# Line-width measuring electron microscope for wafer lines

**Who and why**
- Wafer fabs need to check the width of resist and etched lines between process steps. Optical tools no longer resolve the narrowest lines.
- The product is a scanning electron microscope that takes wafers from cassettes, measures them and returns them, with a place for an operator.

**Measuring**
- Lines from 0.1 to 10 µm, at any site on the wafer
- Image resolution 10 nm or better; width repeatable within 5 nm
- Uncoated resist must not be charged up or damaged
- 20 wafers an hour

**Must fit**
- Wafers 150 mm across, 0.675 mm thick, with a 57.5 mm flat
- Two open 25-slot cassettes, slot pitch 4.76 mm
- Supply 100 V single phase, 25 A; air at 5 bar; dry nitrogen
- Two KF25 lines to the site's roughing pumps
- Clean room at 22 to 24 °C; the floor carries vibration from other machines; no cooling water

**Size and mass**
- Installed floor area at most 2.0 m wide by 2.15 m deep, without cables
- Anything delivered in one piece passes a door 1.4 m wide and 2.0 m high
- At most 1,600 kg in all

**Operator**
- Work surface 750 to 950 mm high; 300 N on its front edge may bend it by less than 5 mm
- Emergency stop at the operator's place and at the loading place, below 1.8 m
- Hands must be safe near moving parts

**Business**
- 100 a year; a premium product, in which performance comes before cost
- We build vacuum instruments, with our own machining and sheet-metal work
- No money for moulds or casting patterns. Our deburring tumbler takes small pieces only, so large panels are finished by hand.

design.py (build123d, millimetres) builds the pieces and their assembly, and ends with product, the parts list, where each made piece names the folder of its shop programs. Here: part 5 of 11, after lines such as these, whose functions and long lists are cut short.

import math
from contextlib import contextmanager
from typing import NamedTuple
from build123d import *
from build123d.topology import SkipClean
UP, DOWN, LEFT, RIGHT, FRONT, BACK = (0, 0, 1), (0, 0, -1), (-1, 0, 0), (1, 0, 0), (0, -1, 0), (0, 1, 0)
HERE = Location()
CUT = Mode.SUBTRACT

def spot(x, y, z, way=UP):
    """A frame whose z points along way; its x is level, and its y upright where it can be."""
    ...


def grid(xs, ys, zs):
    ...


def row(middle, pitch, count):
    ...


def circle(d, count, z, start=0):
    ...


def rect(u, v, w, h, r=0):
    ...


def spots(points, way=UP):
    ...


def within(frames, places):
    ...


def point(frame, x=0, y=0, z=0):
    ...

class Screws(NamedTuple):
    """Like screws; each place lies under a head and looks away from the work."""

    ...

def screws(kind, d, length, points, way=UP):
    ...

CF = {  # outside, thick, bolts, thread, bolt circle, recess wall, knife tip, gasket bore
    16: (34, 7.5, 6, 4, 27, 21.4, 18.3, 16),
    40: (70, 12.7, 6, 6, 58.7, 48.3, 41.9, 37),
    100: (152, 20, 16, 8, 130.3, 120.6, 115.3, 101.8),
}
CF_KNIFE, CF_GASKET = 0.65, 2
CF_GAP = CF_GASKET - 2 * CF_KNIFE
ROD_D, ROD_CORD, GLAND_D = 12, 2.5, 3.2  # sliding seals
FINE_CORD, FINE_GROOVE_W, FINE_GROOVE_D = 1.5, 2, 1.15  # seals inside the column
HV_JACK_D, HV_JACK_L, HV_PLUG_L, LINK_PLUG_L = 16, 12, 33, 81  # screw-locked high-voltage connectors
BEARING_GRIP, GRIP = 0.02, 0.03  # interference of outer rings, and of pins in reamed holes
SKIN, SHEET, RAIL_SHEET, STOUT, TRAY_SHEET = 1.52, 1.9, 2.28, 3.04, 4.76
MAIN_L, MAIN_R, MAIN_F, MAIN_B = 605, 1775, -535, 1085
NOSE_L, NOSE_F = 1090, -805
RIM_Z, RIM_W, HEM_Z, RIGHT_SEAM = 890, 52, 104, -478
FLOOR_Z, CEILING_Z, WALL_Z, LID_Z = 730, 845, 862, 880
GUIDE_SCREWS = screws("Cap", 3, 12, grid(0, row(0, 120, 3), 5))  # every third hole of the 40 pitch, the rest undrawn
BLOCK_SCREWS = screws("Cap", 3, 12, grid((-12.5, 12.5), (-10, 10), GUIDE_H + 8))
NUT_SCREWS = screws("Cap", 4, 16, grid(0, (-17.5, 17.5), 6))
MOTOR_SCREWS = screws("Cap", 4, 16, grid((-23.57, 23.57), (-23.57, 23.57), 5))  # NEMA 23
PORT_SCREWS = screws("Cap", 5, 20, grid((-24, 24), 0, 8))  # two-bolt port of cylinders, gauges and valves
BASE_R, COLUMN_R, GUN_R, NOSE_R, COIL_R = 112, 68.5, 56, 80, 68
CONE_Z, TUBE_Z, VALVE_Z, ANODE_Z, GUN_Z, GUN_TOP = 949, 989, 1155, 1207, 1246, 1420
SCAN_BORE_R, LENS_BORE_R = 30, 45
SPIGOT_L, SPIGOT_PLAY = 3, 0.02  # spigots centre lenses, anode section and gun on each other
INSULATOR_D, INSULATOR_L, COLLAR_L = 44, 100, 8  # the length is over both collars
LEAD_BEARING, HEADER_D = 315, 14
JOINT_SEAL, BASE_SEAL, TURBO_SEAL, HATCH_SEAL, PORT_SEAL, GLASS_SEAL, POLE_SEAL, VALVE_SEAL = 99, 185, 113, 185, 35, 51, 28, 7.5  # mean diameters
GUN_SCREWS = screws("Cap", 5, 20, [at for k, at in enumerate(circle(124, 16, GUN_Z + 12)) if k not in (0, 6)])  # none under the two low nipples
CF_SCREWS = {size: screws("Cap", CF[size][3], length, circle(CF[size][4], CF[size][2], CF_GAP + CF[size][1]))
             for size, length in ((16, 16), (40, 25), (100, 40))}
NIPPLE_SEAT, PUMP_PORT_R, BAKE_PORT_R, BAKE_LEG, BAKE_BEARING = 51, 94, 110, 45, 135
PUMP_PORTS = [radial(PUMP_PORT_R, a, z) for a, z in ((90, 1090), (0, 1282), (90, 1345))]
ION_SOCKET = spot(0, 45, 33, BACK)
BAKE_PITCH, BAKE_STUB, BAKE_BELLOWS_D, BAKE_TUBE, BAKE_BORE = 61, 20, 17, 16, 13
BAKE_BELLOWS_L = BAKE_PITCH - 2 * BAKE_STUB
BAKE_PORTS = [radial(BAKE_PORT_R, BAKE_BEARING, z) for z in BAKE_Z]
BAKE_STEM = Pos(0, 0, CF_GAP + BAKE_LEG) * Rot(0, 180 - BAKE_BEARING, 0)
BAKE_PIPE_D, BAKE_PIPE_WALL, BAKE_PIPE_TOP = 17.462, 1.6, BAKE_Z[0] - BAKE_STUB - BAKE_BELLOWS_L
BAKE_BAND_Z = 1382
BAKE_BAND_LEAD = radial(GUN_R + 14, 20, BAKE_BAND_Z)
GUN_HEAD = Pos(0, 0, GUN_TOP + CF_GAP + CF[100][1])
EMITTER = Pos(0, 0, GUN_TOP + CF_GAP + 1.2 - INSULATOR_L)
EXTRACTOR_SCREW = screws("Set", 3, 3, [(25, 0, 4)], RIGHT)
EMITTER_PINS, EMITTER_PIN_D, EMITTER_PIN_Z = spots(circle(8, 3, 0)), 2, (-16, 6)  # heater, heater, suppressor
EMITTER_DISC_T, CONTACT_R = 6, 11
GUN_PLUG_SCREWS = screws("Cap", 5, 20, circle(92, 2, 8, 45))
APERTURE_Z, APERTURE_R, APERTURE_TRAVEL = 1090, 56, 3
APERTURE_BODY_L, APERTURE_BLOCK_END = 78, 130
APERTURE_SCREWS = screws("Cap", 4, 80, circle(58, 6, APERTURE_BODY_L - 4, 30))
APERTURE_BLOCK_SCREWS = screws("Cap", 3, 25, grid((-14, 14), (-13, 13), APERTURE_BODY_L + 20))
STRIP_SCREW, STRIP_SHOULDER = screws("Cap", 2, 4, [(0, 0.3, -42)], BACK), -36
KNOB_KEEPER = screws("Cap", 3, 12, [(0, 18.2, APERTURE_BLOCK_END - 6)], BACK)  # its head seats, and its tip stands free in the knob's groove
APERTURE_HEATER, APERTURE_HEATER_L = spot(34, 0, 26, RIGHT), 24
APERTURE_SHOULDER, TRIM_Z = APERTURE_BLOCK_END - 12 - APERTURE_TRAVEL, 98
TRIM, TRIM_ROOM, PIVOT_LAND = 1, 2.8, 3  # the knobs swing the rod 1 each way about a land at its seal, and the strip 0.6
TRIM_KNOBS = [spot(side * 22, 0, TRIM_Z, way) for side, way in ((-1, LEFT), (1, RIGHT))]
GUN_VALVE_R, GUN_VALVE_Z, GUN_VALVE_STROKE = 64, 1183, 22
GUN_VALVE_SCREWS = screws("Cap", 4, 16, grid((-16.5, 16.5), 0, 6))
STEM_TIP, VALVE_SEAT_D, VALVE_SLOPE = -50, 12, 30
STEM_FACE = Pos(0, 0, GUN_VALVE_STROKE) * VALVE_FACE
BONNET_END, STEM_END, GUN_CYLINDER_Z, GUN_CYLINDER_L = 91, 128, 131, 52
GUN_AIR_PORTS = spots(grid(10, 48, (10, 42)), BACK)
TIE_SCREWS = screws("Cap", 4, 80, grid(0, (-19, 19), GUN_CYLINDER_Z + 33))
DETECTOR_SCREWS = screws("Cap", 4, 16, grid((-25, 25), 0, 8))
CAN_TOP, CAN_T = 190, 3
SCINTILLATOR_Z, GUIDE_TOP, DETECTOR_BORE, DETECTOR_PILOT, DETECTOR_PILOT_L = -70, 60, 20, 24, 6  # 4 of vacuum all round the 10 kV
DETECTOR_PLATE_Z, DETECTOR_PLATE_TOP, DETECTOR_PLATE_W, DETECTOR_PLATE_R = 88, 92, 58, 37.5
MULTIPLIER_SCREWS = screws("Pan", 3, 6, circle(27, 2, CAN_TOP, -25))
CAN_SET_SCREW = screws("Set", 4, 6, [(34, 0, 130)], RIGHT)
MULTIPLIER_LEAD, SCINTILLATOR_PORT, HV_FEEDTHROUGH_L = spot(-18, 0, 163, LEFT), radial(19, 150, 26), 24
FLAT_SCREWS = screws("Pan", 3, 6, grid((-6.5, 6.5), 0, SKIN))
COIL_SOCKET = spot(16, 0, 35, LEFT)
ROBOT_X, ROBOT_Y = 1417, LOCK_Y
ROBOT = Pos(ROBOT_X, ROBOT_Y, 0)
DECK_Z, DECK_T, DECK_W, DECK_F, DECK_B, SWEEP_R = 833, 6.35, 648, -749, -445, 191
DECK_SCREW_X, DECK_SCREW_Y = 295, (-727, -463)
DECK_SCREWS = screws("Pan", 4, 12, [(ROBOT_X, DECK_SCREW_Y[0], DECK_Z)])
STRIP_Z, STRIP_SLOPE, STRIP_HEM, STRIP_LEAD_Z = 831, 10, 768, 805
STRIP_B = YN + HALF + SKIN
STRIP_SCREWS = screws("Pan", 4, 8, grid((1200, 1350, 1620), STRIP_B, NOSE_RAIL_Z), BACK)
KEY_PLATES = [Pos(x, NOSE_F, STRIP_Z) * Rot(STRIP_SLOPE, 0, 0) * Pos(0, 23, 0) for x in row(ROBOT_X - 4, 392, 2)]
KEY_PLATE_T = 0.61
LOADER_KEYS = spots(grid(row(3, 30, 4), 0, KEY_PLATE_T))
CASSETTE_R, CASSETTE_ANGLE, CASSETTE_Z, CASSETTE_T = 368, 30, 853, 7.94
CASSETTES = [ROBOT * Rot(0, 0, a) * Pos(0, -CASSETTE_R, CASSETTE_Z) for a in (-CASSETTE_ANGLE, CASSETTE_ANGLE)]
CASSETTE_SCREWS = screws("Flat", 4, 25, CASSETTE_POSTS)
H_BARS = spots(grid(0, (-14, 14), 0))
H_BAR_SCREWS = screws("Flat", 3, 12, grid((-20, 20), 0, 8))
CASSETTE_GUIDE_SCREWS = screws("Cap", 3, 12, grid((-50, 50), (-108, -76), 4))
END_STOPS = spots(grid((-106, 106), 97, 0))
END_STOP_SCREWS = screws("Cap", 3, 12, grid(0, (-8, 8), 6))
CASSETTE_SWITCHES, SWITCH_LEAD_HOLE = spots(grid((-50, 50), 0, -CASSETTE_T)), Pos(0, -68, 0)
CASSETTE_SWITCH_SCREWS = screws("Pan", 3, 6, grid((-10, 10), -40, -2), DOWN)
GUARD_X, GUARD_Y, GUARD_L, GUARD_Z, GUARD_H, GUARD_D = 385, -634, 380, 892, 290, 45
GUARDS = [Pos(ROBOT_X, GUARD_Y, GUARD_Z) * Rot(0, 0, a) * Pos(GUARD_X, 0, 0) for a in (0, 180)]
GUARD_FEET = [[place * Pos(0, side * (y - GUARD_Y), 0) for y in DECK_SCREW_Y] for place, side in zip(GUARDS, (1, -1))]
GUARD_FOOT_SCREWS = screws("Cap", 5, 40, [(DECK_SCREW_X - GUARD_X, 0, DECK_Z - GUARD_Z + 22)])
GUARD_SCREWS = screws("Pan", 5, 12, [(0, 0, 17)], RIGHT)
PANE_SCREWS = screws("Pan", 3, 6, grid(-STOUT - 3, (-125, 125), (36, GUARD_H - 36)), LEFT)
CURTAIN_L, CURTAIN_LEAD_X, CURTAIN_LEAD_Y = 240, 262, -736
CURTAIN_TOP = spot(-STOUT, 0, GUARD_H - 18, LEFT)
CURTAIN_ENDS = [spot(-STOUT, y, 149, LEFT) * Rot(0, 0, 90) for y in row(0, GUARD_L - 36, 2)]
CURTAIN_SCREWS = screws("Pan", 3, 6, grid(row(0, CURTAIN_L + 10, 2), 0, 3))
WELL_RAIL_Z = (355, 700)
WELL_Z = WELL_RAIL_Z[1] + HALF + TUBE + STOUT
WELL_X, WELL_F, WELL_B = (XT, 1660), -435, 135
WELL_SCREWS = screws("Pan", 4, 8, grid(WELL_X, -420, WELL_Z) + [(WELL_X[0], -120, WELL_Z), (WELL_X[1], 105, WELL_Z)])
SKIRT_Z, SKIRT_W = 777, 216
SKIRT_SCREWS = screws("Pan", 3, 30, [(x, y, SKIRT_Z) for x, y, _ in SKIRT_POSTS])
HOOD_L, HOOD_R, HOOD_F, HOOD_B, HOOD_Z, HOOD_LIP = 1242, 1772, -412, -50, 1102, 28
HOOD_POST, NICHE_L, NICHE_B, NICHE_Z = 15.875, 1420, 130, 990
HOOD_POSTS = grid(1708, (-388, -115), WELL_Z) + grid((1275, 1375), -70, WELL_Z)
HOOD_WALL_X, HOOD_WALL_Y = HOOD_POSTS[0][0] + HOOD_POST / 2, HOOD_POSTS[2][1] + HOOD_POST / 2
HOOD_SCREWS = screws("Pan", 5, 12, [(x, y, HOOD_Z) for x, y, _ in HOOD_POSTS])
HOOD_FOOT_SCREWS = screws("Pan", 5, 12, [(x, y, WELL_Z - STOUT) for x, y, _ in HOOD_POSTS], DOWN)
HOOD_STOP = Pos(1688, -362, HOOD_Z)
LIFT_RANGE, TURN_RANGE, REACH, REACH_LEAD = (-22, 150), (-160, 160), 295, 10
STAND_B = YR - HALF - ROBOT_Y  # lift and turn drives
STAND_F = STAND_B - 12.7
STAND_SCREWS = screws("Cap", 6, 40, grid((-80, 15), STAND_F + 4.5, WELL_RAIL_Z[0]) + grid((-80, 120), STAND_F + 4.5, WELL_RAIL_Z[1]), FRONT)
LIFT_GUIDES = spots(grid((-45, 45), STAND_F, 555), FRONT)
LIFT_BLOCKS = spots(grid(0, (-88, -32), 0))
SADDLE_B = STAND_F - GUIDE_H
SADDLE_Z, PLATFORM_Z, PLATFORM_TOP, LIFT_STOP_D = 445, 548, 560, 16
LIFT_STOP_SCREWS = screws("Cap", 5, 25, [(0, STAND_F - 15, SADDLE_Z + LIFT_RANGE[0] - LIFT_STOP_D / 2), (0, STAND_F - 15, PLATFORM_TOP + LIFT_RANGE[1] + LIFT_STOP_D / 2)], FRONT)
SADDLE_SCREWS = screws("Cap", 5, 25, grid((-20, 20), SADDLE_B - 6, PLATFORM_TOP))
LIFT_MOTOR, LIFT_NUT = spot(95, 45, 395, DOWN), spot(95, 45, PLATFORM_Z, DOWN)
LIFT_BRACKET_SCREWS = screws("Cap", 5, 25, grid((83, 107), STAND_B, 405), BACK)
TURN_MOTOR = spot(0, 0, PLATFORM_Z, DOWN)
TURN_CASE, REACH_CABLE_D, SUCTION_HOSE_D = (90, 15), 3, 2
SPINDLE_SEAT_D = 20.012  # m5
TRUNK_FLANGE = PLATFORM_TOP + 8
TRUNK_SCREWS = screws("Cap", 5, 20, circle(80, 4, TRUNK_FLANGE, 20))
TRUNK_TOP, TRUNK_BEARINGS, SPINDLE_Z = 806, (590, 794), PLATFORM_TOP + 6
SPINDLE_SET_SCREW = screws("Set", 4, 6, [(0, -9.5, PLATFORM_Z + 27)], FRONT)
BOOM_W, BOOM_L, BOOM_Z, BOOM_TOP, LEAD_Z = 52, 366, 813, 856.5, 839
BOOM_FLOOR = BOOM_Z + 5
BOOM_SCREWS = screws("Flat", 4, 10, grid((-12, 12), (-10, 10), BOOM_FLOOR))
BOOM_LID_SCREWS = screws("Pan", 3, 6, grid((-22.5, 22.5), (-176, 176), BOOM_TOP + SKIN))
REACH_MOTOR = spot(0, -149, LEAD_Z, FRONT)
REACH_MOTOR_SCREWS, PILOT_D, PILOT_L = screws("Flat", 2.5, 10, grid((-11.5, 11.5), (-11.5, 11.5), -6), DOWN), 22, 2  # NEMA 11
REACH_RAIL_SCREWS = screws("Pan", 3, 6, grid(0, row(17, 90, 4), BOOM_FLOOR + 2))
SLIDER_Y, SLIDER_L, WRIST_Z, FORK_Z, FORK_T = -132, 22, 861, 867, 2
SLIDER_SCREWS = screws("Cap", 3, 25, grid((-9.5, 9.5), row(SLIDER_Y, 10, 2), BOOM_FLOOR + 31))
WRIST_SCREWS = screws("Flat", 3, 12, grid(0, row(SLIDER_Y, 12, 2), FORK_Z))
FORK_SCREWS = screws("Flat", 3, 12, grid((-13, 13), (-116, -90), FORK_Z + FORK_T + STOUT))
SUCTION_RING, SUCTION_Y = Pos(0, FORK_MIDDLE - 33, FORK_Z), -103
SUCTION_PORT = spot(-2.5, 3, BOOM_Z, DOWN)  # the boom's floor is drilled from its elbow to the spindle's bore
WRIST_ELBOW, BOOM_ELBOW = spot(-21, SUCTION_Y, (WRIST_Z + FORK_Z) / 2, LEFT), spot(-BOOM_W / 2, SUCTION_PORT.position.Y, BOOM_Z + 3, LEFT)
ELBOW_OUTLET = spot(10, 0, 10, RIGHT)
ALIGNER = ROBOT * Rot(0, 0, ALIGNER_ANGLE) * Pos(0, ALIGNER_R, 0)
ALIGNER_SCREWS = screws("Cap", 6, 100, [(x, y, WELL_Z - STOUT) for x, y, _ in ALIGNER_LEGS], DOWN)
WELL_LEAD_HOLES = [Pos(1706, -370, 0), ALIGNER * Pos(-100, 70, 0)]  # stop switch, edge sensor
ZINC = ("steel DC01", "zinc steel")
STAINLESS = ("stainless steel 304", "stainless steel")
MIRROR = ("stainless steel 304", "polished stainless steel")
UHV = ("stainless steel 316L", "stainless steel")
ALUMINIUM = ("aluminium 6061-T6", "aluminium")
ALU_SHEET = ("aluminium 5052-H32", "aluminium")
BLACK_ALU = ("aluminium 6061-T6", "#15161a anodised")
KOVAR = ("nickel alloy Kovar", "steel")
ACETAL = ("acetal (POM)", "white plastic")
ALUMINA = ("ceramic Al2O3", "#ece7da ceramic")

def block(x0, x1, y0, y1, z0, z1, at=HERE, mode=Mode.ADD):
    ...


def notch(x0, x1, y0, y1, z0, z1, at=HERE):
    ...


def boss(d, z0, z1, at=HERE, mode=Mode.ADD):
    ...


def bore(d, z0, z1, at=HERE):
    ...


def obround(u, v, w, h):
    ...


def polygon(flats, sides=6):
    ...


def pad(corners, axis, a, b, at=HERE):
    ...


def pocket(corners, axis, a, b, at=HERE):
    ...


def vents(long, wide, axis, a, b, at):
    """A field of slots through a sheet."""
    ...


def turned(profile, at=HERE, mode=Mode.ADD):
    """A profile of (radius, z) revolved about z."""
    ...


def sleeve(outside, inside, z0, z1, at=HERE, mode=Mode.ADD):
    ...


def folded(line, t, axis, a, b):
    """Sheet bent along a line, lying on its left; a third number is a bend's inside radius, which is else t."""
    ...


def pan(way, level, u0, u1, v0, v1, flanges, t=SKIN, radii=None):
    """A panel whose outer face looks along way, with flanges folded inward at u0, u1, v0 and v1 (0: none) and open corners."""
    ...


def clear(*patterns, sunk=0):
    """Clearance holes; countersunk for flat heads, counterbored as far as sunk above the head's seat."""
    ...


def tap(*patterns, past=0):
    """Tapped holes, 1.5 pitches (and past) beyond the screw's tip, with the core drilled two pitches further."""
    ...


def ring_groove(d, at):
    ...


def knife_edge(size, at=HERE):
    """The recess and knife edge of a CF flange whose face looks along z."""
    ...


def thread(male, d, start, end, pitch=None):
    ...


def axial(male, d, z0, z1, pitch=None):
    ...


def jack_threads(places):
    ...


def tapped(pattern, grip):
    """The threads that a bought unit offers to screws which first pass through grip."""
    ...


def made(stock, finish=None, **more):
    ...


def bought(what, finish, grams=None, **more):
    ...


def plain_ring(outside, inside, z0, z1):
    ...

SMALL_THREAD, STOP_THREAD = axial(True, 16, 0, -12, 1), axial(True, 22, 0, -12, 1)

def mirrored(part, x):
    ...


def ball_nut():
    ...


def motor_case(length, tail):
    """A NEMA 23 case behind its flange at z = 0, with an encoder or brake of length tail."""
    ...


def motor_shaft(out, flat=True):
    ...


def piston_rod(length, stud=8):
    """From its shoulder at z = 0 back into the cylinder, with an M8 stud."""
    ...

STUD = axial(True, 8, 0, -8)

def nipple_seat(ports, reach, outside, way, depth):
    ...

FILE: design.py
@bought("terminal header, 16 solder pins, 2 A", "nickel", 14, material="nickel alloy Kovar")
def make_coil_header():
    with BuildPart() as p:
        boss(HEADER_D, -12, 0)
        boss(HEADER_D + 4, 0, 2)
    return p.part


@bought("screw-in bake-out cartridge heater M10, 100 V 150 W, with thermostat and thermal fuse", "stainless steel", 90, threads=axial(True, 10, 0, -25))
def make_bake_heater():
    with BuildPart() as p:
        boss(10, -25, 0)
        boss(22, 0, 34)
    return p.part


@bought("glass-braid bake-out heating band, 100 V 250 W, with 200 C thermostat and thermal fuse", "#d8d2c0 fabric", 160, material="fabric")
def make_bake_band():
    with BuildPart() as p:
        sleeve(2 * GUN_R + 6, 2 * GUN_R, *row(BAKE_BAND_Z, 30, 2))
        block(-8, 8, -10, 10, -13, 0, BAKE_BAND_LEAD)
    return p.part


@made(UHV)
def make_gun_chamber():
    outside, thick = CF[100][:2]
    with BuildPart() as p:
        turned([(LENS_BORE_R - 3, GUN_Z - SPIGOT_L), (LENS_BORE_R - SPIGOT_PLAY, GUN_Z - SPIGOT_L), (LENS_BORE_R - SPIGOT_PLAY, GUN_Z),
                (COLUMN_R, GUN_Z), (COLUMN_R, GUN_Z + 12), (GUN_R, GUN_Z + 12), (GUN_R, GUN_TOP - thick),
                (outside / 2, GUN_TOP - thick), (outside / 2, GUN_TOP), (LENS_BORE_R - 3, GUN_TOP)])
        knife_edge(100, Pos(0, 0, GUN_TOP))  # CF100 flange
        nipple_seat(PUMP_PORTS[1:], PUMP_PORT_R, 38.1, 35, 15)
        nipple_seat(BAKE_PORTS[1:], BAKE_PORT_R, BAKE_TUBE + 0.05, BAKE_BORE, 11)
        clear(GUN_SCREWS)
        tap(CF_SCREWS[100].at(Pos(0, 0, GUN_TOP)))
    return p.part


def nipple(size, reach, tube, way):
    with BuildPart() as p:
        boss(CF[size][0], -CF[size][1], 0)
        boss(tube, NIPPLE_SEAT - reach, 0)
        bore(way, NIPPLE_SEAT - reach, 0)
        knife_edge(size)
        tap(CF_SCREWS[size])
    return p.part


@made(UHV)
def make_pump_nipple():
    return nipple(40, PUMP_PORT_R, 38, 35)  # CF40 flange


@made(UHV)
def make_bake_nipple():
    return nipple(16, BAKE_PORT_R, BAKE_TUBE, BAKE_BORE)  # CF16 flange


def copper_gasket(size):
    return plain_ring(CF[size][5] - 0.15, CF[size][7], -CF_KNIFE, CF_GASKET - CF_KNIFE)


@bought("CF16 copper gasket", "copper", 3, material="copper OFHC")
def make_small_gasket():
    return copper_gasket(16)


@bought("CF40 copper gasket", "copper", 13, material="copper OFHC")
def make_pump_gasket():
    return copper_gasket(40)


@bought("CF100 copper gasket", "copper", 58, material="copper OFHC")
def make_gun_gasket():
    return copper_gasket(100)


def mating_flange(size):
    """The CF flange that is bolted onto a port at the origin."""
    boss(CF[size][0], CF_GAP, CF_GAP + CF[size][1])
    knife_edge(size, spot(0, 0, CF_GAP, DOWN))
    clear(CF_SCREWS[size])


@made(UHV)
def make_gun_flange():
    with BuildPart() as p:
        mating_flange(100)
        bore(24, 0, 21)
        tap(GUN_PLUG_SCREWS.at(Pos(0, 0, -GUN_TOP) * GUN_HEAD))
    return p.part


@made(ALUMINA)
def make_gun_insulator():
    with BuildPart() as p:
        sleeve(INSULATOR_D, 24, COLLAR_L, INSULATOR_L - COLLAR_L)
        sleeve(INSULATOR_D, 36, -3, 3, spots(grid(0, 0, row(INSULATOR_L / 2, 15, 5))), CUT)
    return p.part


@made(KOVAR)
def make_insulator_collar():  # shrinks like the ceramic; the lower one's lip takes the extractor's 5 kV from the plug's spring band
    r = INSULATOR_D / 2
    with BuildPart() as p:
        turned([(CONTACT_R, 0), (r, 0), (r, COLLAR_L), (r - 1.5, COLLAR_L), (r - 1.5, 1.2), (CONTACT_R, 1.2)])
    return p.part


@bought("alumina header 44 with three brazed Kovar pins, rim metallised, 10 kV to the rim", ALUMINA[1], 36, material=ALUMINA[0])
def make_emitter_insulator():  # 15 of ceramic between the emitter's pins and the extractor's collar
    with BuildPart() as p:
        boss(INSULATOR_D - 0.6, -EMITTER_DISC_T, 0)
        boss(EMITTER_PIN_D, *EMITTER_PIN_Z, EMITTER_PINS)
    return p.part


@bought("Schottky field emitter in its suppressor cap, on a ceramic base with three Kovar sockets, heater 2.4 A", "steel", 25, material="nickel alloy Kovar")
def make_emitter():
    with BuildPart() as p:
        turned([(0, -42), (0.3, -42), (1, -36), (9, -34), (9, -10), (0, -10)])
        bore(EMITTER_PIN_D, *EMITTER_PIN_Z, EMITTER_PINS)
    return p.part


@made(UHV)
def make_extractor():
    with BuildPart() as p:
        turned([(0.5, -45), (25, -45, 8), (25, 8), (22.03, 8), (22.03, -43, 6), (0.5, -43)])
        bore(12, -26, 26, spot(0, 0, -22, BACK))  # pumps the tip
        tap(EXTRACTOR_SCREW, past=-1)
    return p.part


@bought("shielded gun plug 10 kV with moulded lead: silicone nose with three sockets and an extractor band, and a seating switch", "aluminium", 900)
def make_gun_plug():
    tip = (GUN_HEAD.inverse() * EMITTER).position.Z
    with BuildPart() as p:
        turned([(0, tip), (CONTACT_R - 1, tip), (CONTACT_R, tip + 2), (CONTACT_R, tip + 10), (CONTACT_R - 0.2, tip + 10), (CONTACT_R - 0.2, 0), (53, 0), (53, 8), (38, 8), (38, 80, 10), (0, 80)])
        bore(EMITTER_PIN_D + 0.04, tip, tip + EMITTER_PIN_Z[1] + 1, EMITTER_PINS)
        clear(GUN_PLUG_SCREWS)
    return p.part


@bought("coaxial high-voltage plug 15 kV, screw-locked M16x1, contact recessed and earth made first", "nickel", 45, threads=axial(False, HV_JACK_D, 2 - HV_JACK_L, 0, 1))
def make_hv_plug():
    with BuildPart() as p:
        turned([(0, 0), (HV_JACK_D / 2, 0), (HV_JACK_D / 2, 2 - HV_JACK_L), (10, 2 - HV_JACK_L), (10, 6), (8, 6), (8, HV_PLUG_L - 8), (4.5, HV_PLUG_L), (0, HV_PLUG_L)])
    return p.part


@bought("high-voltage plug 10 kV 3 A, screw-locked, 4 recessed poles and an interlock pair that breaks first", "nickel", 140, threads=axial(False, 23, 7, 17, 1))
def make_link_plug():
    with BuildPart() as p:
        turned([(0, 17), (11.5, 17), (11.5, 7), (14, 7), (14, 30), (12, 30), (12, LINK_PLUG_L - 16), (6, LINK_PLUG_L), (0, LINK_PLUG_L)])
    return p.part


@bought("ion pump 20 l/s with magnets, CF40, 5 kV", "stainless steel", 9500, threads=jack_threads(ION_SOCKET))
def make_ion_pump():
    with BuildPart() as p:
        boss(38, 5, 48)
        mating_flange(40)
        block(-30, 30, -70, 80, 48, 150)
        pad(rect(0, 18, 110, 134, 5), "Z", 56, 153)  # magnet yoke
        block(-50, 50, -76, -49, 54, 150)  # heater and terminal box
        boss(19, -45, -HV_JACK_L, ION_SOCKET)  # high-voltage feedthrough
        boss(HV_JACK_D, -HV_JACK_L, 0, ION_SOCKET)
        bore(35, 0, 60)
    return p.part


HAND_VALVE = "all-metal bake-out valve CF16 with weld ends and hand knob"


@bought(HAND_VALVE, "stainless steel", 380, material="stainless steel 316L")
def make_bake_valve():
    with BuildPart() as p:
        boss(17, 5, CF_GAP + BAKE_LEG)
        mating_flange(16)
        boss(26, -13, 42, BAKE_STEM)
        pad(polygon(30), "Z", 42, 54, BAKE_STEM)
        boss(12.7, -BAKE_STUB, BAKE_STUB, spot(0, 0, CF_GAP + BAKE_LEG, BACK))
        boss(BAKE_BELLOWS_D, BAKE_STUB - 1.5, BAKE_STUB, [spot(0, 0, CF_GAP + BAKE_LEG, way) for way in (FRONT, BACK)])  # weld lips
        bore(10, -BAKE_STUB, BAKE_STUB, spot(0, 0, CF_GAP + BAKE_LEG, BACK))
        bore(9, 0, CF_GAP + BAKE_LEG)
    return p.part


@bought(HAND_VALVE, "#14171d plastic", 45)
def make_bake_valve_knob():
    with BuildPart() as p:
        turned([(0, 54), (16, 54), (16, 60), (27, 62), (27, 80, 3), (0, 80)])
        bore(10, 60, 80, spots(circle(60, 8, 0)))
    return p.part


@made(UHV)
def make_bake_bellows():  # hydroformed with a wall of 0.15, drawn as the room that its folds take
    return plain_ring(BAKE_BELLOWS_D, 11.5, 0, BAKE_BELLOWS_L)


@made(UHV)
def make_bake_line_cap():
    with BuildPart() as p:
        turned([(0, -6), (4.95, -6), (4.95, 0), (6.35, 0), (6.35, 2), (0, 2)])
    return p.part


@made(UHV)
def make_bake_pipe():
    return plain_ring(BAKE_PIPE_D, BAKE_PIPE_D - 2 * BAKE_PIPE_WALL, LID_Z + 8, BAKE_PIPE_TOP)


@made(UHV)
def make_bake_pipe_flange():
    with BuildPart() as p:
        sleeve(60, 10.2, 0, 8)
        ring_groove(PORT_SEAL, spot(0, 0, 0, DOWN))
        clear(PORT_SCREWS)
    return p.part


# ---------------------------------------------------------------- column: aperture, gun valve, detector


@made(STAINLESS)
def make_aperture_body():
    with BuildPart() as p:
        turned([(6.05, 0), (36, 0), (36, 40), (35, 40), (35, 43), (36, 43), (36, APERTURE_BODY_L - 1), (35, APERTURE_BODY_L), (7, APERTURE_BODY_L),
                (7, PIVOT_LAND), (6.05, PIVOT_LAND)])
        bore(23, 0, 3, APERTURE_HEATER)
        clear(APERTURE_SCREWS, sunk=4)
        tap(APERTURE_BLOCK_SCREWS, Screws("Cap", 8, 18, [APERTURE_HEATER]))
    return p.part


@bought("screw-in cartridge heater M8 with BNC socket, self-limiting, 24 V 10 W", "stainless steel", 40, threads=axial(True, 8, 0, -18))
def make_aperture_heater():  # keeps the aperture free of deposits
    with BuildPart() as p:
        boss(8, -18, 0)
        pad(polygon(19), "Z", 0, 13)
        boss(9.6, 13, APERTURE_HEATER_L)
    return p.part


@made(ALUMINIUM, threads=[thread(False, 6, point(k), point(k, z=-14.5)) for k in TRIM_KNOBS])
def make_aperture_block():
    with BuildPart() as p:
        pad(rect(0, 0, 44, 40, 2), "Z", APERTURE_BODY_L, APERTURE_BLOCK_END)
        pocket(obround(0, 0, 12.1 + TRIM_ROOM, 12.1), "Z", APERTURE_BODY_L, APERTURE_BLOCK_END)
        pocket(obround(0, 0, 16.1 + TRIM_ROOM, 16.1), "Z", APERTURE_BLOCK_END - 12, APERTURE_BLOCK_END)
        bore(6, -22, 0, TRIM_KNOBS)
        clear(APERTURE_BLOCK_SCREWS, sunk=33)
        tap(KNOB_KEEPER)
        bore(6.5, 0, 2, KNOB_KEEPER.places)
    return p.part


@made(STAINLESS, threads=axial(True, 6, APERTURE_SHOULDER, 140))
def make_aperture_rod():
    with BuildPart() as p:
        turned([(0, -46), (5, -46), (5.98, -43), (5.98, APERTURE_SHOULDER), (3, APERTURE_SHOULDER), (3, 140), (0, 140)])
        notch(-6, 6, 0, 6, -46, STRIP_SHOULDER)  # seat of the strip, which the shoulder squares
        notch(5, 6, -6, 6, TRIM_Z - 3 - APERTURE_TRAVEL, TRIM_Z + 3 + APERTURE_TRAVEL, [HERE, Rot(0, 0, 180)])  # the trim screws keep it from turning
        tap(STRIP_SCREW, past=3)
    return p.part


@bought("molybdenum aperture strip, four holes at 1.2 mm", "steel", 0.35, material="molybdenum")
def make_aperture_strip():  # its holes of 30 to 100 microns are drawn larger
    with BuildPart() as p:
        block(-2.5, 2.5, 0, 0.3, -APERTURE_R - 6, STRIP_SHOULDER)
        bore(0.5, 0, 1, spots(grid(0, 0, row(-APERTURE_R + 0.6, 1.2, 4)), BACK))
        clear(STRIP_SCREW)
    return p.part


@made(ALUMINIUM, threads=axial(False, 6, APERTURE_BLOCK_END - 12, 146))
def make_aperture_knob():
    end = APERTURE_BLOCK_END
    with BuildPart() as p:
        turned([(3, end - 12), (7.97, end - 12), (7.97, end - 7.6), (5.5, end - 7.6), (5.5, end - 4.4), (7.97, end - 4.4), (7.97, end), (16, end), (16, 148), (18.5, 148),
                (18.5, 157), (11, 157), (11, 168), (10, 169), (5, 169), (5, 166), (0, 166), (0, 149), (2.5, 149), (2.5, 146), (3, 146)])
        bore(5, 148, 157, spots(circle(40.6, 24, 0)))
    return p.part


@made(STAINLESS, threads=axial(True, 6, 0, -16))
def make_trim_knob():
    with BuildPart() as p:
        turned([(0, -16.97), (3, -16.97), (3, TRIM), (6, TRIM), (6, 11), (10, 11), (10, 19), (9, 20), (0, 20)])
    return p.part


@made(STAINLESS)
def make_gun_valve_bonnet():
    with BuildPart() as p:
        turned([(6.05, 0), (22, 0), (22, 6), (10, 6), (10, 28), (28, 28), (28, BONNET_END), (6.05, BONNET_END)])
        notch(26, 28, -1.2, 1.2, 34, BONNET_END)  # sight line along the bonnet's side
        clear(GUN_VALVE_SCREWS)
        tap(TIE_SCREWS)
    return p.part


@made(STAINLESS)
def make_gun_valve_stem():  # its sloping nose lays an O-ring on the seat, round the beam's hole, and the bore backs it
    collar = BONNET_END + GUN_VALVE_STROKE + 1
    with BuildPart() as p:
        turned([(0, STEM_TIP), (5.4, STEM_TIP), (5.98, STEM_TIP + 2), (5.98, collar), (17, collar), (17, STEM_END), (0, STEM_END)])
        notch(-7, 7, -16, 16, 0, 14, STEM_FACE)
        sleeve(VALVE_SEAL + FINE_GROOVE_W, VALVE_SEAL - FINE_GROOVE_W + 0.4, -FINE_GROOVE_D, 0, STEM_FACE, CUT)
        bore(8.1, collar, STEM_END, [Pos(*point(place)[:2]) for place in TIE_SCREWS.places])  # the spacers keep it from turning
        tap(screws("Cap", 8, 8, [(0, 0, STEM_END)]))
    return p.part


@made(STAINLESS)
def make_tie_spacer():
    return plain_ring(7.938, 4.5, BONNET_END, GUN_CYLINDER_Z)


GUN_ACTUATOR = "compact air cylinder 32 x 25, spring to extend, with reed switches"


@bought(GUN_ACTUATOR, "aluminium", 280)
def make_gun_cylinder():
    with BuildPart() as p:
        pad(rect(0, 0, 45, 48, 4), "Z", 0, GUN_CYLINDER_L)
        notch(20, 23, -1.5, 1.5, 0, GUN_CYLINDER_L, [Rot(0, 0, a) * Pos(0, y, 0) for a in (0, 180) for y in row(0, 10, 4)])
        boss(11, -24, 0, GUN_AIR_PORTS)
        bore(ROD_D + 0.1, 0, GUN_CYLINDER_L - 5)
        clear(TIE_SCREWS.at(Pos(0, 0, -GUN_CYLINDER_Z)), sunk=GUN_CYLINDER_L)
    return p.part


@bought(GUN_ACTUATOR, "chrome", 60, threads=STUD)
def make_gun_cylinder_rod():
    return piston_rod(GUN_CYLINDER_Z + GUN_CYLINDER_L - 5 - STEM_END)


@made(STAINLESS)
def make_detector_barrel():
    r, pilot = DETECTOR_BORE / 2, DETECTOR_PILOT / 2 - 0.03
    with BuildPart() as p:
        turned([(r, -DETECTOR_PILOT_L), (pilot, -DETECTOR_PILOT_L), (pilot, 0), (31, 0), (31, 8), (19, 8), (19, DETECTOR_PLATE_Z), (DETECTOR_PLATE_R, DETECTOR_PLATE_Z),
                (DETECTOR_PLATE_R, DETECTOR_PLATE_TOP), (28, DETECTOR_PLATE_TOP), (28, 136), (14.5, 136), (14.5, GUIDE_TOP), (6.05, GUIDE_TOP), (6.05, 42), (r, 42)])
        bore(ROD_D + 4, GUIDE_TOP - GLAND_D, GUIDE_TOP)
        notch(-32, 32, DETECTOR_PLATE_W / 2, 40, DETECTOR_PLATE_Z, DETECTOR_PLATE_TOP, [Rot(0, 0, turn) for turn in row(135, 90, 4)])
        notch(-32, 32, 20, 32, 0, 8, [HERE, Rot(0, 0, 180)])
        bore(12.7, -13, 0, SCINTILLATOR_PORT)
        clear(DETECTOR_SCREWS)
    return p.part


@bought("weldable coaxial feedthrough 15 kV, alumina, with spring contact", "stainless steel", 30, material="stainless steel 304", threads=jack_threads(Pos(0, 0, HV_FEEDTHROUGH_L)))
def make_hv_feedthrough():
    with BuildPart() as p:
        turned([(0, -13), (1, -13), (1, -9), (6.32, -9), (6.32, 0), (HV_JACK_D / 2, 0), (HV_JACK_D / 2, HV_FEEDTHROUGH_L), (0, HV_FEEDTHROUGH_L)])
    return p.part


@bought("quartz light guide 12 x 130 with scintillator tip, aluminised for 98 from the tip", "clear", 35, material="glass")
def make_light_guide():
    with BuildPart() as p:
        boss(ROD_D, SCINTILLATOR_Z, GUIDE_TOP)
    return p.part


@bought("photomultiplier 28 mm with divider socket, 1 kV", "black plastic", 110, threads=tapped(MULTIPLIER_SCREWS, CAN_T))
def make_photomultiplier():
    with BuildPart() as p:
        boss(28.8, 60, 150)
        boss(36, 150, CAN_TOP - CAN_T)
        tap(MULTIPLIER_SCREWS)
    return p.part


@made(BLACK_ALU)
def make_detector_can():
    with BuildPart() as p:
        turned([(28.05, 124), (42.5, 124), (42.5, CAN_TOP, 4), (0, CAN_TOP), (0, CAN_TOP - CAN_T), (28.05, CAN_TOP - CAN_T)])
        bore(8, 0, 30, MULTIPLIER_LEAD)
        clear(MULTIPLIER_SCREWS)
        tap(CAN_SET_SCREW)
    return p.part


@bought("detector preamplifier with the potted supplies of multiplier and scintillator, 15 V 3 W, in a screening box", "zinc steel", 260)
def make_preamplifier():
    with BuildPart() as p:
        block(-14, 18, -11, 11, 0, SKIN)
        block(14, 18, -11, 11, 0, 8)
        block(14, 44, -36, 14, 5, 72)
        block(20, 38, -28, 6, 72, 82)
        clear(FLAT_SCREWS)
    return p.part


@made(ZINC, "brass")
def make_plug_bracket():
    with BuildPart() as p:
        folded([(-14, 0), (16 + SKIN, 0), (16 + SKIN, 48), (44, 48)], SKIN, "Y", -11, 11)
        bore(16.2, -SKIN, 0, COIL_SOCKET)
        clear(FLAT_SCREWS)
    return p.part


@bought("circular connector pair 16 mm, 10 poles, 5 A", "nickel", 35, threads=SMALL_THREAD)
def make_coil_connector():
    with BuildPart() as p:
        turned([(0, -12), (8, -12), (8, 0), (10, 0), (10, 10), (8, 10), (8, 32), (5.5, 38), (5.5, 46), (0, 46)])
    return p.part


# ---------------------------------------------------------------- loader: deck, cassette stages, guards, hood


@made(BLACK_ALU)
def make_loader_deck():
    with BuildPart() as p:
        block(ROBOT_X - DECK_W / 2, ROBOT_X + DECK_W / 2, DECK_F, DECK_B, DECK_Z - DECK_T, DECK_Z)
        bore(2 * SWEEP_R, DECK_Z - DECK_T, DECK_Z, ROBOT)
        bore(10, -30, 0, within(within(CASSETTES, CASSETTE_SWITCHES), SWITCH_LEAD_HOLE))  # the switches' leads
        bore(8, -DECK_T, 0, spots(grid(row(ROBOT_X, 2 * CURTAIN_LEAD_X, 2), CURTAIN_LEAD_Y, DECK_Z)))
        clear(DECK_SCREWS, *[GUARD_FOOT_SCREWS.at(feet) for feet in GUARD_FEET])
        tap(CASSETTE_SCREWS.at(CASSETTES), past=2)
    return p.part


@made(MIRROR)
def make_key_strip():
    rise = (STRIP_B - NOSE_F) * math.tan(math.radians(STRIP_SLOPE))
    with BuildPart() as p:
        folded([(STRIP_B, STRIP_HEM), (STRIP_B, STRIP_Z + rise), (NOSE_F, STRIP_Z, 4), (NOSE_F, STRIP_HEM)], SKIN, "X", NOSE_L + 2, MAIN_R - RIM_W - 1)
        bore(16.2, -4, 0, within(KEY_PLATES, LOADER_KEYS))
        bore(12, -SKIN, 0, spots(grid([plate.position.X for plate in KEY_PLATES], STRIP_B, STRIP_LEAD_Z), BACK))  # the keys' leads
        clear(STRIP_SCREWS)
    return p.part


@made(ALU_SHEET, "#c9c9c2 paint")
def make_key_plate():
    with BuildPart() as p:
        pad(rect(0, 0, 130, 30, 1), "Z", 0, KEY_PLATE_T)
        bore(17.5, -KEY_PLATE_T, 0, LOADER_KEYS)
    return p.part

@made(BLACK_ALU)
def make_cassette_plate():
    half = [(60, -135, 4), (114, -36, 4), (114, 118, 3), (30, 158, 4)]
    with BuildPart() as p:
        pad(half + [(-x, y, r) for x, y, r in half[::-1]], "Z", -CASSETTE_T, 0)
        pocket(rect(0, -24, 11, 66, 3), "Z", 0, CASSETTE_T, CASSETTE_SWITCHES)
        bore(3, -CASSETTE_T, 0, spots(grid((-76, -68, 68, 76), row(-80, 12, 3), 0) + grid((-84, -72, 72, 84), 82, 0)))  # M3, for other cassette sizes
        clear(CASSETTE_SCREWS)
        tap(H_BAR_SCREWS.at(H_BARS), CASSETTE_GUIDE_SCREWS, END_STOP_SCREWS.at(END_STOPS), CASSETTE_SWITCH_SCREWS.at(CASSETTE_SWITCHES), past=4)
    return p.part


@made(BLACK_ALU)
def make_cassette_spacer():
    half = [(9, -119, 8), (9, -39, 8), (31, -39, 8), (31, 39, 8)]
    with BuildPart() as p:
        pad(half + [(-x, y, r) for x, y, r in half[::-1]], "Z", DECK_Z - CASSETTE_Z, -CASSETTE_T)
        clear(CASSETTE_SCREWS)
    return p.part


@made(ACETAL)
def make_cassette_bar():
    """Two of them take the cassette's H-bar between them."""
    with BuildPart() as p:
        pad([(-7, 0), (7, 0), (7, 6), (5, 8), (-5, 8), (-7, 6)], "X", -58, 58)
        clear(H_BAR_SCREWS)
    return p.part


@made(ACETAL)
def make_right_cassette_guide():
    with BuildPart() as p:
        pad(rect(44, -99.5, 34, 81, 2), "Z", 0, 8)
        pad([(27, 8), (40, 8), (37, 16), (27, 16)], "Y", -117, -88)  # a cutter passes between the two lugs
        pad([(-138, 8), (-124, 8), (-130, 20), (-138, 20)], "X", 42, 61)
        pocket(obround(0, 0, 7, 20), "Z", 0, 4, CASSETTE_GUIDE_SCREWS.places[2:])
        clear(CASSETTE_GUIDE_SCREWS)
    return p.part


@made(ACETAL)
def make_left_cassette_guide():
    return mirrored(make_right_cassette_guide(), 0)


@made(ACETAL)
def make_cassette_stop():
    with BuildPart() as p:
        pad([(-7, 0), (7, 0), (7, 10), (4, 16), (-4, 16), (-7, 10)], "Y", -16, 16)
        clear(END_STOP_SCREWS, sunk=10)
    return p.part


@bought("roller lever switch, cassette present, 24 V 0.1 A", "stainless steel", 14)
def make_cassette_switch():
    with BuildPart() as p:
        block(-14, 14, -52, -28, -2, 0)
        block(-4, 4, -52, -28, -8, 6)
        block(-2, 2, -50, 0, 6, 7.5)
        boss(12, -4, 4, spot(0, 0, 11, RIGHT))
        clear(CASSETTE_SWITCH_SCREWS)
    return p.part


@made(STAINLESS)
def make_guard_frame():  # holed for either side
    with BuildPart() as p:
        pan(RIGHT, 0, -GUARD_L / 2, GUARD_L / 2, 0, GUARD_H, [GUARD_D] * 4, STOUT)
        pocket(rect(0, GUARD_H / 2, GUARD_L - 76, GUARD_H - 88, 3), "X", -STOUT, 0)
        clear(*[GUARD_SCREWS.at(feet).seen_from(place) for place, feet in zip(GUARDS, GUARD_FEET)])
        tap(PANE_SCREWS, CURTAIN_SCREWS.at([CURTAIN_TOP, *CURTAIN_ENDS]))
    return p.part


@made(("acrylic", "clear"))
def make_guard_pane():
    with BuildPart() as p:
        pad(rect(0, GUARD_H / 2, GUARD_L - 58, GUARD_H - 58, 3), "X", -STOUT - 3, -STOUT)
        clear(PANE_SCREWS)
    return p.part


@made(BLACK_ALU)
def make_guard_foot():
    inner, outer = row(DECK_SCREW_X - GUARD_X, 20, 2)
    with BuildPart() as p:
        pad([(inner, DECK_Z - GUARD_Z), (outer, DECK_Z - GUARD_Z), (outer, 7, 5), (-STOUT, 7), (-STOUT, 27), (inner, 27)], "Y", -10, 10)
        clear(GUARD_FOOT_SCREWS, sunk=65)
        tap(GUARD_SCREWS)
    return p.part


@bought("light curtain bar, 6 beams at 40 mm, 24 V 2 W", "#1b2233 plastic", 160)
def make_light_curtain():
    with BuildPart() as p:
        block(-CURTAIN_L / 2, CURTAIN_L / 2, -10, 10, 0, 38)
        block(-CURTAIN_L / 2 - 10, CURTAIN_L / 2 + 10, -7, 7, 0, 3)
        boss(16, 38, 40, spots(grid(row(0, 40, 6), 0, 0)))
        clear(CURTAIN_SCREWS)
    return p.part


def staggered(x, y, columns, rows, pitch=(36, 11)):
    """A field of vent slots, every other row shifted half a pitch."""
    return [Pos(u + pitch[0] * (k % 2 - 0.5) / 2, v, 0) for k, v in enumerate(row(y, pitch[1], rows)) for u in row(x, pitch[0], columns)]


@made(MIRROR)
def make_well_floor():
    with BuildPart() as p:
        pad([(1258, WELL_F), (1720, WELL_F), (1720, WELL_B), (1400, WELL_B), (1400, HOOD_B, 5), (1258, HOOD_B)], "Z", WELL_Z - STOUT, WELL_Z)
        bore(66, WELL_Z - STOUT, WELL_Z, ROBOT)
        bore(30, WELL_Z - STOUT, WELL_Z, ALIGNER)  # the motor's cable
        bore(12, WELL_Z - STOUT, WELL_Z, WELL_LEAD_HOLES)
        clear(WELL_SCREWS, HOOD_FOOT_SCREWS, ALIGNER_SCREWS.at(ALIGNER))
        tap(SKIRT_SCREWS.at(ROBOT))
        vents(28, 4, "Z", WELL_Z - STOUT, WELL_Z, staggered(1612, -305, 4, 13))
    return p.part


@made(STAINLESS)
def make_robot_skirt():
    with BuildPart() as p:
        pad(rect(0, 0, SKIRT_W, SKIRT_W), "Z", SKIRT_Z - SKIN, SKIRT_Z)
        chamfer(p.edges().filter_by(Axis.Z), 36)
        bore(63, SKIRT_Z - SKIN, SKIRT_Z)
        clear(SKIRT_SCREWS)
    return p.part


@made(ALUMINIUM)
def make_skirt_spacer():
    return plain_ring(12.7, 4, 0, SKIRT_Z - SKIN - WELL_Z)


@made(MIRROR)
def make_hood_top():
    with BuildPart() as p:
        pan(UP, HOOD_Z, HOOD_L, HOOD_R, HOOD_F, HOOD_B, (HOOD_LIP, HOOD_LIP, HOOD_LIP, 0), radii=(SKIN, SKIN, 10, 0))
        bore(22.3, -SKIN, 0, HOOD_STOP)
        clear(HOOD_SCREWS)
        vents(28, 4.5, "Z", HOOD_Z - SKIN, HOOD_Z, staggered(1502, -231, 8, 24, (36, 13)))
    return p.part


@made(STAINLESS)
def make_hood_post():
    with BuildPart() as p:
        pad(rect(0, 0, HOOD_POST, HOOD_POST), "Z", 0, HOOD_Z - SKIN - WELL_Z)
        tap(*[pattern.seen_from(Pos(*HOOD_POSTS[0])) for pattern in (HOOD_SCREWS, HOOD_FOOT_SCREWS)])
    return p.part


@made(STAINLESS)
def make_hood_arm():  # carries the hood's open corner
    with BuildPart() as p:
        pad(rect(0, 0, HOOD_POST, HOOD_POST), "Z", HOOD_POST / 2, HOOD_POSTS[2][1] - HOOD_F - 16)
    return p.part


@made(MIRROR)
def make_hood_wall():
    with BuildPart() as p:
        folded([(1262, HOOD_WALL_Y), (NICHE_L, HOOD_WALL_Y), (NICHE_L, NICHE_B), (HOOD_WALL_X, NICHE_B), (HOOD_WALL_X, HOOD_F + 14)], SKIN, "Z", WELL_Z, HOOD_Z - 2)
        notch(NICHE_L - 5, HOOD_R, HOOD_B, NICHE_B + 5, NICHE_Z, HOOD_Z)  # the aligner's niche is lower
    return p.part


@made(MIRROR)
def make_niche_roof():
    with BuildPart() as p:
        folded([(HOOD_B, HOOD_Z - 2), (HOOD_B, NICHE_Z), (NICHE_B + SKIN, NICHE_Z)], SKIN, "X", NICHE_L - SKIN, HOOD_WALL_X + SKIN)
    return p.part


# ---------------------------------------------------------------- loader: robot


@made(ALUMINIUM)
def make_robot_stand():
    with BuildPart() as p:
        block(-95, 132, STAND_F, STAND_B, WELL_RAIL_Z[0] - 15, WELL_RAIL_Z[1] + 28)
        clear(STAND_SCREWS, sunk=5)
        clear(LIFT_BRACKET_SCREWS)
        tap(GUIDE_SCREWS.at(LIFT_GUIDES), LIFT_STOP_SCREWS, past=6)
    return p.part


@made(ACETAL)
def make_lift_stop():
    with BuildPart() as p:
        sleeve(LIFT_STOP_D, 5.5, -15, 7)
        bore(9.5, 0, 7)
    return p.part


@made(ALUMINIUM)
def make_robot_saddle():
    with BuildPart() as p:
        block(-64, 64, SADDLE_B - 12, SADDLE_B, SADDLE_Z, PLATFORM_Z)
        clear(BLOCK_SCREWS.at(within(LIFT_GUIDES, LIFT_BLOCKS)), sunk=4)
        tap(SADDLE_SCREWS)
    return p.part


@made(ALUMINIUM)
def make_robot_platform():
    with BuildPart() as p:
        pad([(-50, -50, 8), (50, -50, 8), (120, 15, 8), (120, SADDLE_B), (-50, SADDLE_B)], "Z", PLATFORM_Z, PLATFORM_TOP)
        bore(38.2, PLATFORM_Z, PLATFORM_TOP)
        bore(19.5, PLATFORM_Z - PLATFORM_TOP, 0, LIFT_NUT)
        clear(SADDLE_SCREWS)
        tap(MOTOR_SCREWS.at(TURN_MOTOR), NUT_SCREWS.at(LIFT_NUT), TRUNK_SCREWS, past=3)
    return p.part


@made(ALUMINIUM)
def make_lift_motor_bracket():
    x, y, z = LIFT_MOTOR.position
    with BuildPart() as p:
        block(x - 30, x + 30, y - 30, STAND_F, z, z + 20)
        bore(45, -20, 0, LIFT_MOTOR)
        tap(MOTOR_SCREWS.at(LIFT_MOTOR), LIFT_BRACKET_SCREWS)
    return p.part


LIFT_STEPPER = "stepper motor with ball screw 10 x 4, nut, encoder and brake, 24 V 3 A"
TURN_STEPPER = "hollow-shaft stepper motor with strain wave gear 50:1 and encoder, 24 V 2 A, 5 N m"
REACH_STEPPER = "stepper motor NEMA 11 with lead screw 6 x 10 and nut, 24 V 1 A"
REACH_GUIDE = "wide miniature ball guide, size 7, rail 318 with one block"


@bought(LIFT_STEPPER, "black paint", 1200)
def make_lift_motor():
    return motor_case(66, 40)


@bought(LIFT_STEPPER, "steel", 260)
def make_lift_screw():
    with BuildPart() as p:
        boss(8, -4, 29.9)
        boss(10, -338, -4)
    return p.part


@bought(LIFT_STEPPER, "steel", 110)
def make_lift_nut():
    return ball_nut()


@bought(TURN_STEPPER, "black paint", 1100)
def make_turn_motor():
    with BuildPart() as p:
        add(motor_case(*TURN_CASE))
        bore(6, 0, sum(TURN_CASE) - 6)
        bore(REACH_CABLE_D + SUCTION_HOSE_D, 0, sum(TURN_CASE))  # strain relief
    return p.part


@bought(TURN_STEPPER, "steel", 15)
def make_turn_motor_shaft():
    with BuildPart() as p:
        add(motor_shaft(34))
        bore(5.5, -34, 30)
    return p.part


@made(ALUMINIUM)
def make_robot_trunk():
    (low, high), seat = TRUNK_BEARINGS, (42 - BEARING_GRIP) / 2
    with BuildPart() as p:
        turned([(seat, PLATFORM_TOP), (47, PLATFORM_TOP), (47, TRUNK_FLANGE), (30, TRUNK_FLANGE), (30, TRUNK_TOP), (seat, TRUNK_TOP),
                (seat, high), (18.5, high), (18.5, low + 12), (seat, low + 12)])
        bore(7, 0, 25, SPINDLE_SET_SCREW.places)
        clear(TRUNK_SCREWS)
    return p.part


@bought("BEARING 6004", "steel")
def make_trunk_bearing_outer():
    return plain_ring(42, 27.5, 0, 12)


@bought("BEARING 6004", "steel")
def make_trunk_bearing_inner():
    return plain_ring(27, 20, 0, 12)


@made(STAINLESS)
def make_robot_spindle():
    (low, high), seat = TRUNK_BEARINGS, SPINDLE_SEAT_D / 2
    with BuildPart() as p:
        turned([(0, SPINDLE_Z), (9, SPINDLE_Z), (seat, SPINDLE_Z + 2), (seat, low + 13), (9.75, low + 14), (9.75, high - 2), (seat, high - 1), (seat, TRUNK_TOP),
                (13, TRUNK_TOP), (13, TRUNK_TOP + 1), (22, TRUNK_TOP + 1), (22, BOOM_Z), (0, BOOM_Z)])
        sleeve(21, 19, low - 1.3, low, mode=CUT)  # DIN 471 groove
        bore(8, SPINDLE_Z, BOOM_Z)
        bore(13, TRUNK_TOP - 30, BOOM_Z)
        notch(-3, 3, -23, 0, BOOM_Z - 4.5, BOOM_Z)  # the reach motor's cable comes in here
        tap(BOOM_SCREWS)
        tap(SPINDLE_SET_SCREW, past=-1)
    return p.part


@bought("circlip DIN 471 20 x 1.2", "black steel", 1.3, material="spring steel")
def make_spindle_circlip():
    with BuildPart() as p:
        boss(23, -1.2, 0, Pos(-0.6, 0, 0))
        pad(rect(11, 0, 4, 10, 1.5), "Z", -1.2, 0)
        bore(19, -1.2, 0)
        notch(0, 14, -0.75, 0.75, -1.2, 0)
        bore(2, -1.2, 0, spots(grid(11.2, (-2.9, 2.9), 0)))
    return p.part


@made(ALUMINIUM)
def make_robot_boom():
    wall, end = REACH_MOTOR.position.Y, SLIDER_Y + SLIDER_L / 2 + REACH
    with BuildPart() as p:
        pad(rect(0, 0, BOOM_W, BOOM_L, 4), "Z", BOOM_Z, BOOM_TOP)
        pocket([(-19, wall + 6, 5), (19, wall + 6, 5), (19, end, 5), (-19, end, 5)], "Z", BOOM_FLOOR, BOOM_TOP)
        pocket([(-19, wall - 31, 5), (19, wall - 31, 5), (21, wall + RAIL_SHEET, 5), (-21, wall + RAIL_SHEET, 5)], "Z", BOOM_FLOOR, BOOM_TOP)
        notch(-5.5, 5.5, wall, wall + 6, LEAD_Z - 5, BOOM_TOP)
        pocket(obround(0, wall - 13, 7, 24), "Z", BOOM_Z, BOOM_FLOOR)  # the motor's cable
        clear(BOOM_SCREWS, REACH_MOTOR_SCREWS.at(REACH_MOTOR))
        bore(2.5, 1.5 - BOOM_W / 2, 0, BOOM_ELBOW)
        bore(SUCTION_HOSE_D, -3, 0, SUCTION_PORT)
        tap(BOOM_LID_SCREWS, fitting_stud(BOOM_ELBOW))
        tap(REACH_RAIL_SCREWS, past=1)
    return p.part


@made(STAINLESS)
def make_boom_lid():
    with BuildPart() as p:
        pad(rect(0, 0, BOOM_W, BOOM_L, 4), "Z", BOOM_TOP, BOOM_TOP + SKIN)
        pocket(rect(0, SLIDER_Y + REACH / 2, 11, REACH + SLIDER_L + 4, 2), "Z", BOOM_TOP, BOOM_TOP + SKIN)
        clear(BOOM_LID_SCREWS)
    return p.part


@bought(REACH_STEPPER, "black paint", 110, threads=tapped(REACH_MOTOR_SCREWS, 6))
def make_reach_motor():
    with BuildPart() as p:
        pad(rect(0, 0, 28, 28, 1), "Z", 0, 30)
        boss(PILOT_D, -PILOT_L, 0)
        bore(6.1, -PILOT_L, 20)
        tap(REACH_MOTOR_SCREWS)
    return p.part


@made(ZINC)
def make_reach_motor_plate():  # takes the motor's pilot
    with BuildPart() as p:
        pad(rect(0, 0, 31, 31, 2), "Z", -RAIL_SHEET, 0)
        bore(PILOT_D + 0.2, -RAIL_SHEET, 0)
        clear(REACH_MOTOR_SCREWS)
    return p.part


@bought(REACH_STEPPER, "steel", 70)
def make_reach_screw():
    with BuildPart() as p:
        boss(6, -REACH - SLIDER_L - 4, 19.9)
    return p.part


@bought(REACH_STEPPER, "black plastic", 3)
def make_reach_nut():
    return plain_ring(10, 6.1, -6 - SLIDER_L, -6)


@bought(REACH_GUIDE, "steel", 160)
def make_reach_rail():
    start, end = SLIDER_Y - SLIDER_L / 2 + 0.5, SLIDER_Y + SLIDER_L / 2 + REACH - 0.5
    with BuildPart() as p:
        block(-7, 7, start, end, BOOM_FLOOR, BOOM_FLOOR + 5.2)
        notch(-0.5, 0.5, start, end, BOOM_FLOOR + 2.8, BOOM_FLOOR + 4.2, spots(grid((-6.5, 6.5), 0, 0)))
        clear(REACH_RAIL_SCREWS, sunk=4)
    return p.part


@bought(REACH_GUIDE, "steel", 20, threads=tapped(SLIDER_SCREWS, 22))
def make_reach_block():
    start, end = row(SLIDER_Y, SLIDER_L - 1, 2)
    with BuildPart() as p:
        block(-12.5, 12.5, start, end, BOOM_FLOOR + 2, BOOM_FLOOR + 9)
        notch(-7.04, 7.04, start, end, BOOM_FLOOR, BOOM_FLOOR + 5.24)
        block(-0.5, 0.5, start, end, BOOM_FLOOR + 2.84, BOOM_FLOOR + 4.16, spots(grid((-6.55, 6.55), 0, 0)))
        tap(SLIDER_SCREWS)
    return p.part


@made(ALUMINIUM)
def make_reach_slider():
    start, end = row(SLIDER_Y, SLIDER_L, 2)
    with BuildPart() as p:
        block(-14, 14, start, end, BOOM_FLOOR + 9, BOOM_FLOOR + 31)
        block(-4, 4, start, end, BOOM_FLOOR + 31, WRIST_Z)
        bore(10.1, -6 - SLIDER_L, -6, REACH_MOTOR)
        clear(SLIDER_SCREWS)
        tap(WRIST_SCREWS)
    return p.part


@made(ALUMINIUM)
def make_robot_wrist():
    with BuildPart() as p:
        pad(rect(0, -121, 42, 82, 3), "Z", WRIST_Z, FORK_Z)
        pad([(-160, FORK_Z), (-146, FORK_Z), (-146, FORK_Z + 9, 2), (-160, FORK_Z + 9, 2)], "X", -20, 20)
        bore(2.5, -22, 0, WRIST_ELBOW)
        bore(2, -3, 0, Pos(0, SUCTION_Y, FORK_Z))
        clear(WRIST_SCREWS)
        tap(fitting_stud(WRIST_ELBOW))
        tap(FORK_SCREWS, past=1)
    return p.part


def fitting_stud(place):
    return Screws("Cap", 3, 4, [place])


@bought("swivel elbow M3 for 4 mm tube", "nickel", 4, threads=axial(True, 3, 0, -4))
def make_hose_elbow():
    with BuildPart() as p:
        boss(3, -4, 0)
        pad(polygon(5.5), "Z", 0, 4)
        boss(6, 4, ELBOW_OUTLET.position.Z + 4)
        boss(5.8, -10, 0, ELBOW_OUTLET)
        bore(1.5, -4, ELBOW_OUTLET.position.Z)
        bore(2.5, -11, 0, ELBOW_OUTLET)
    return p.part
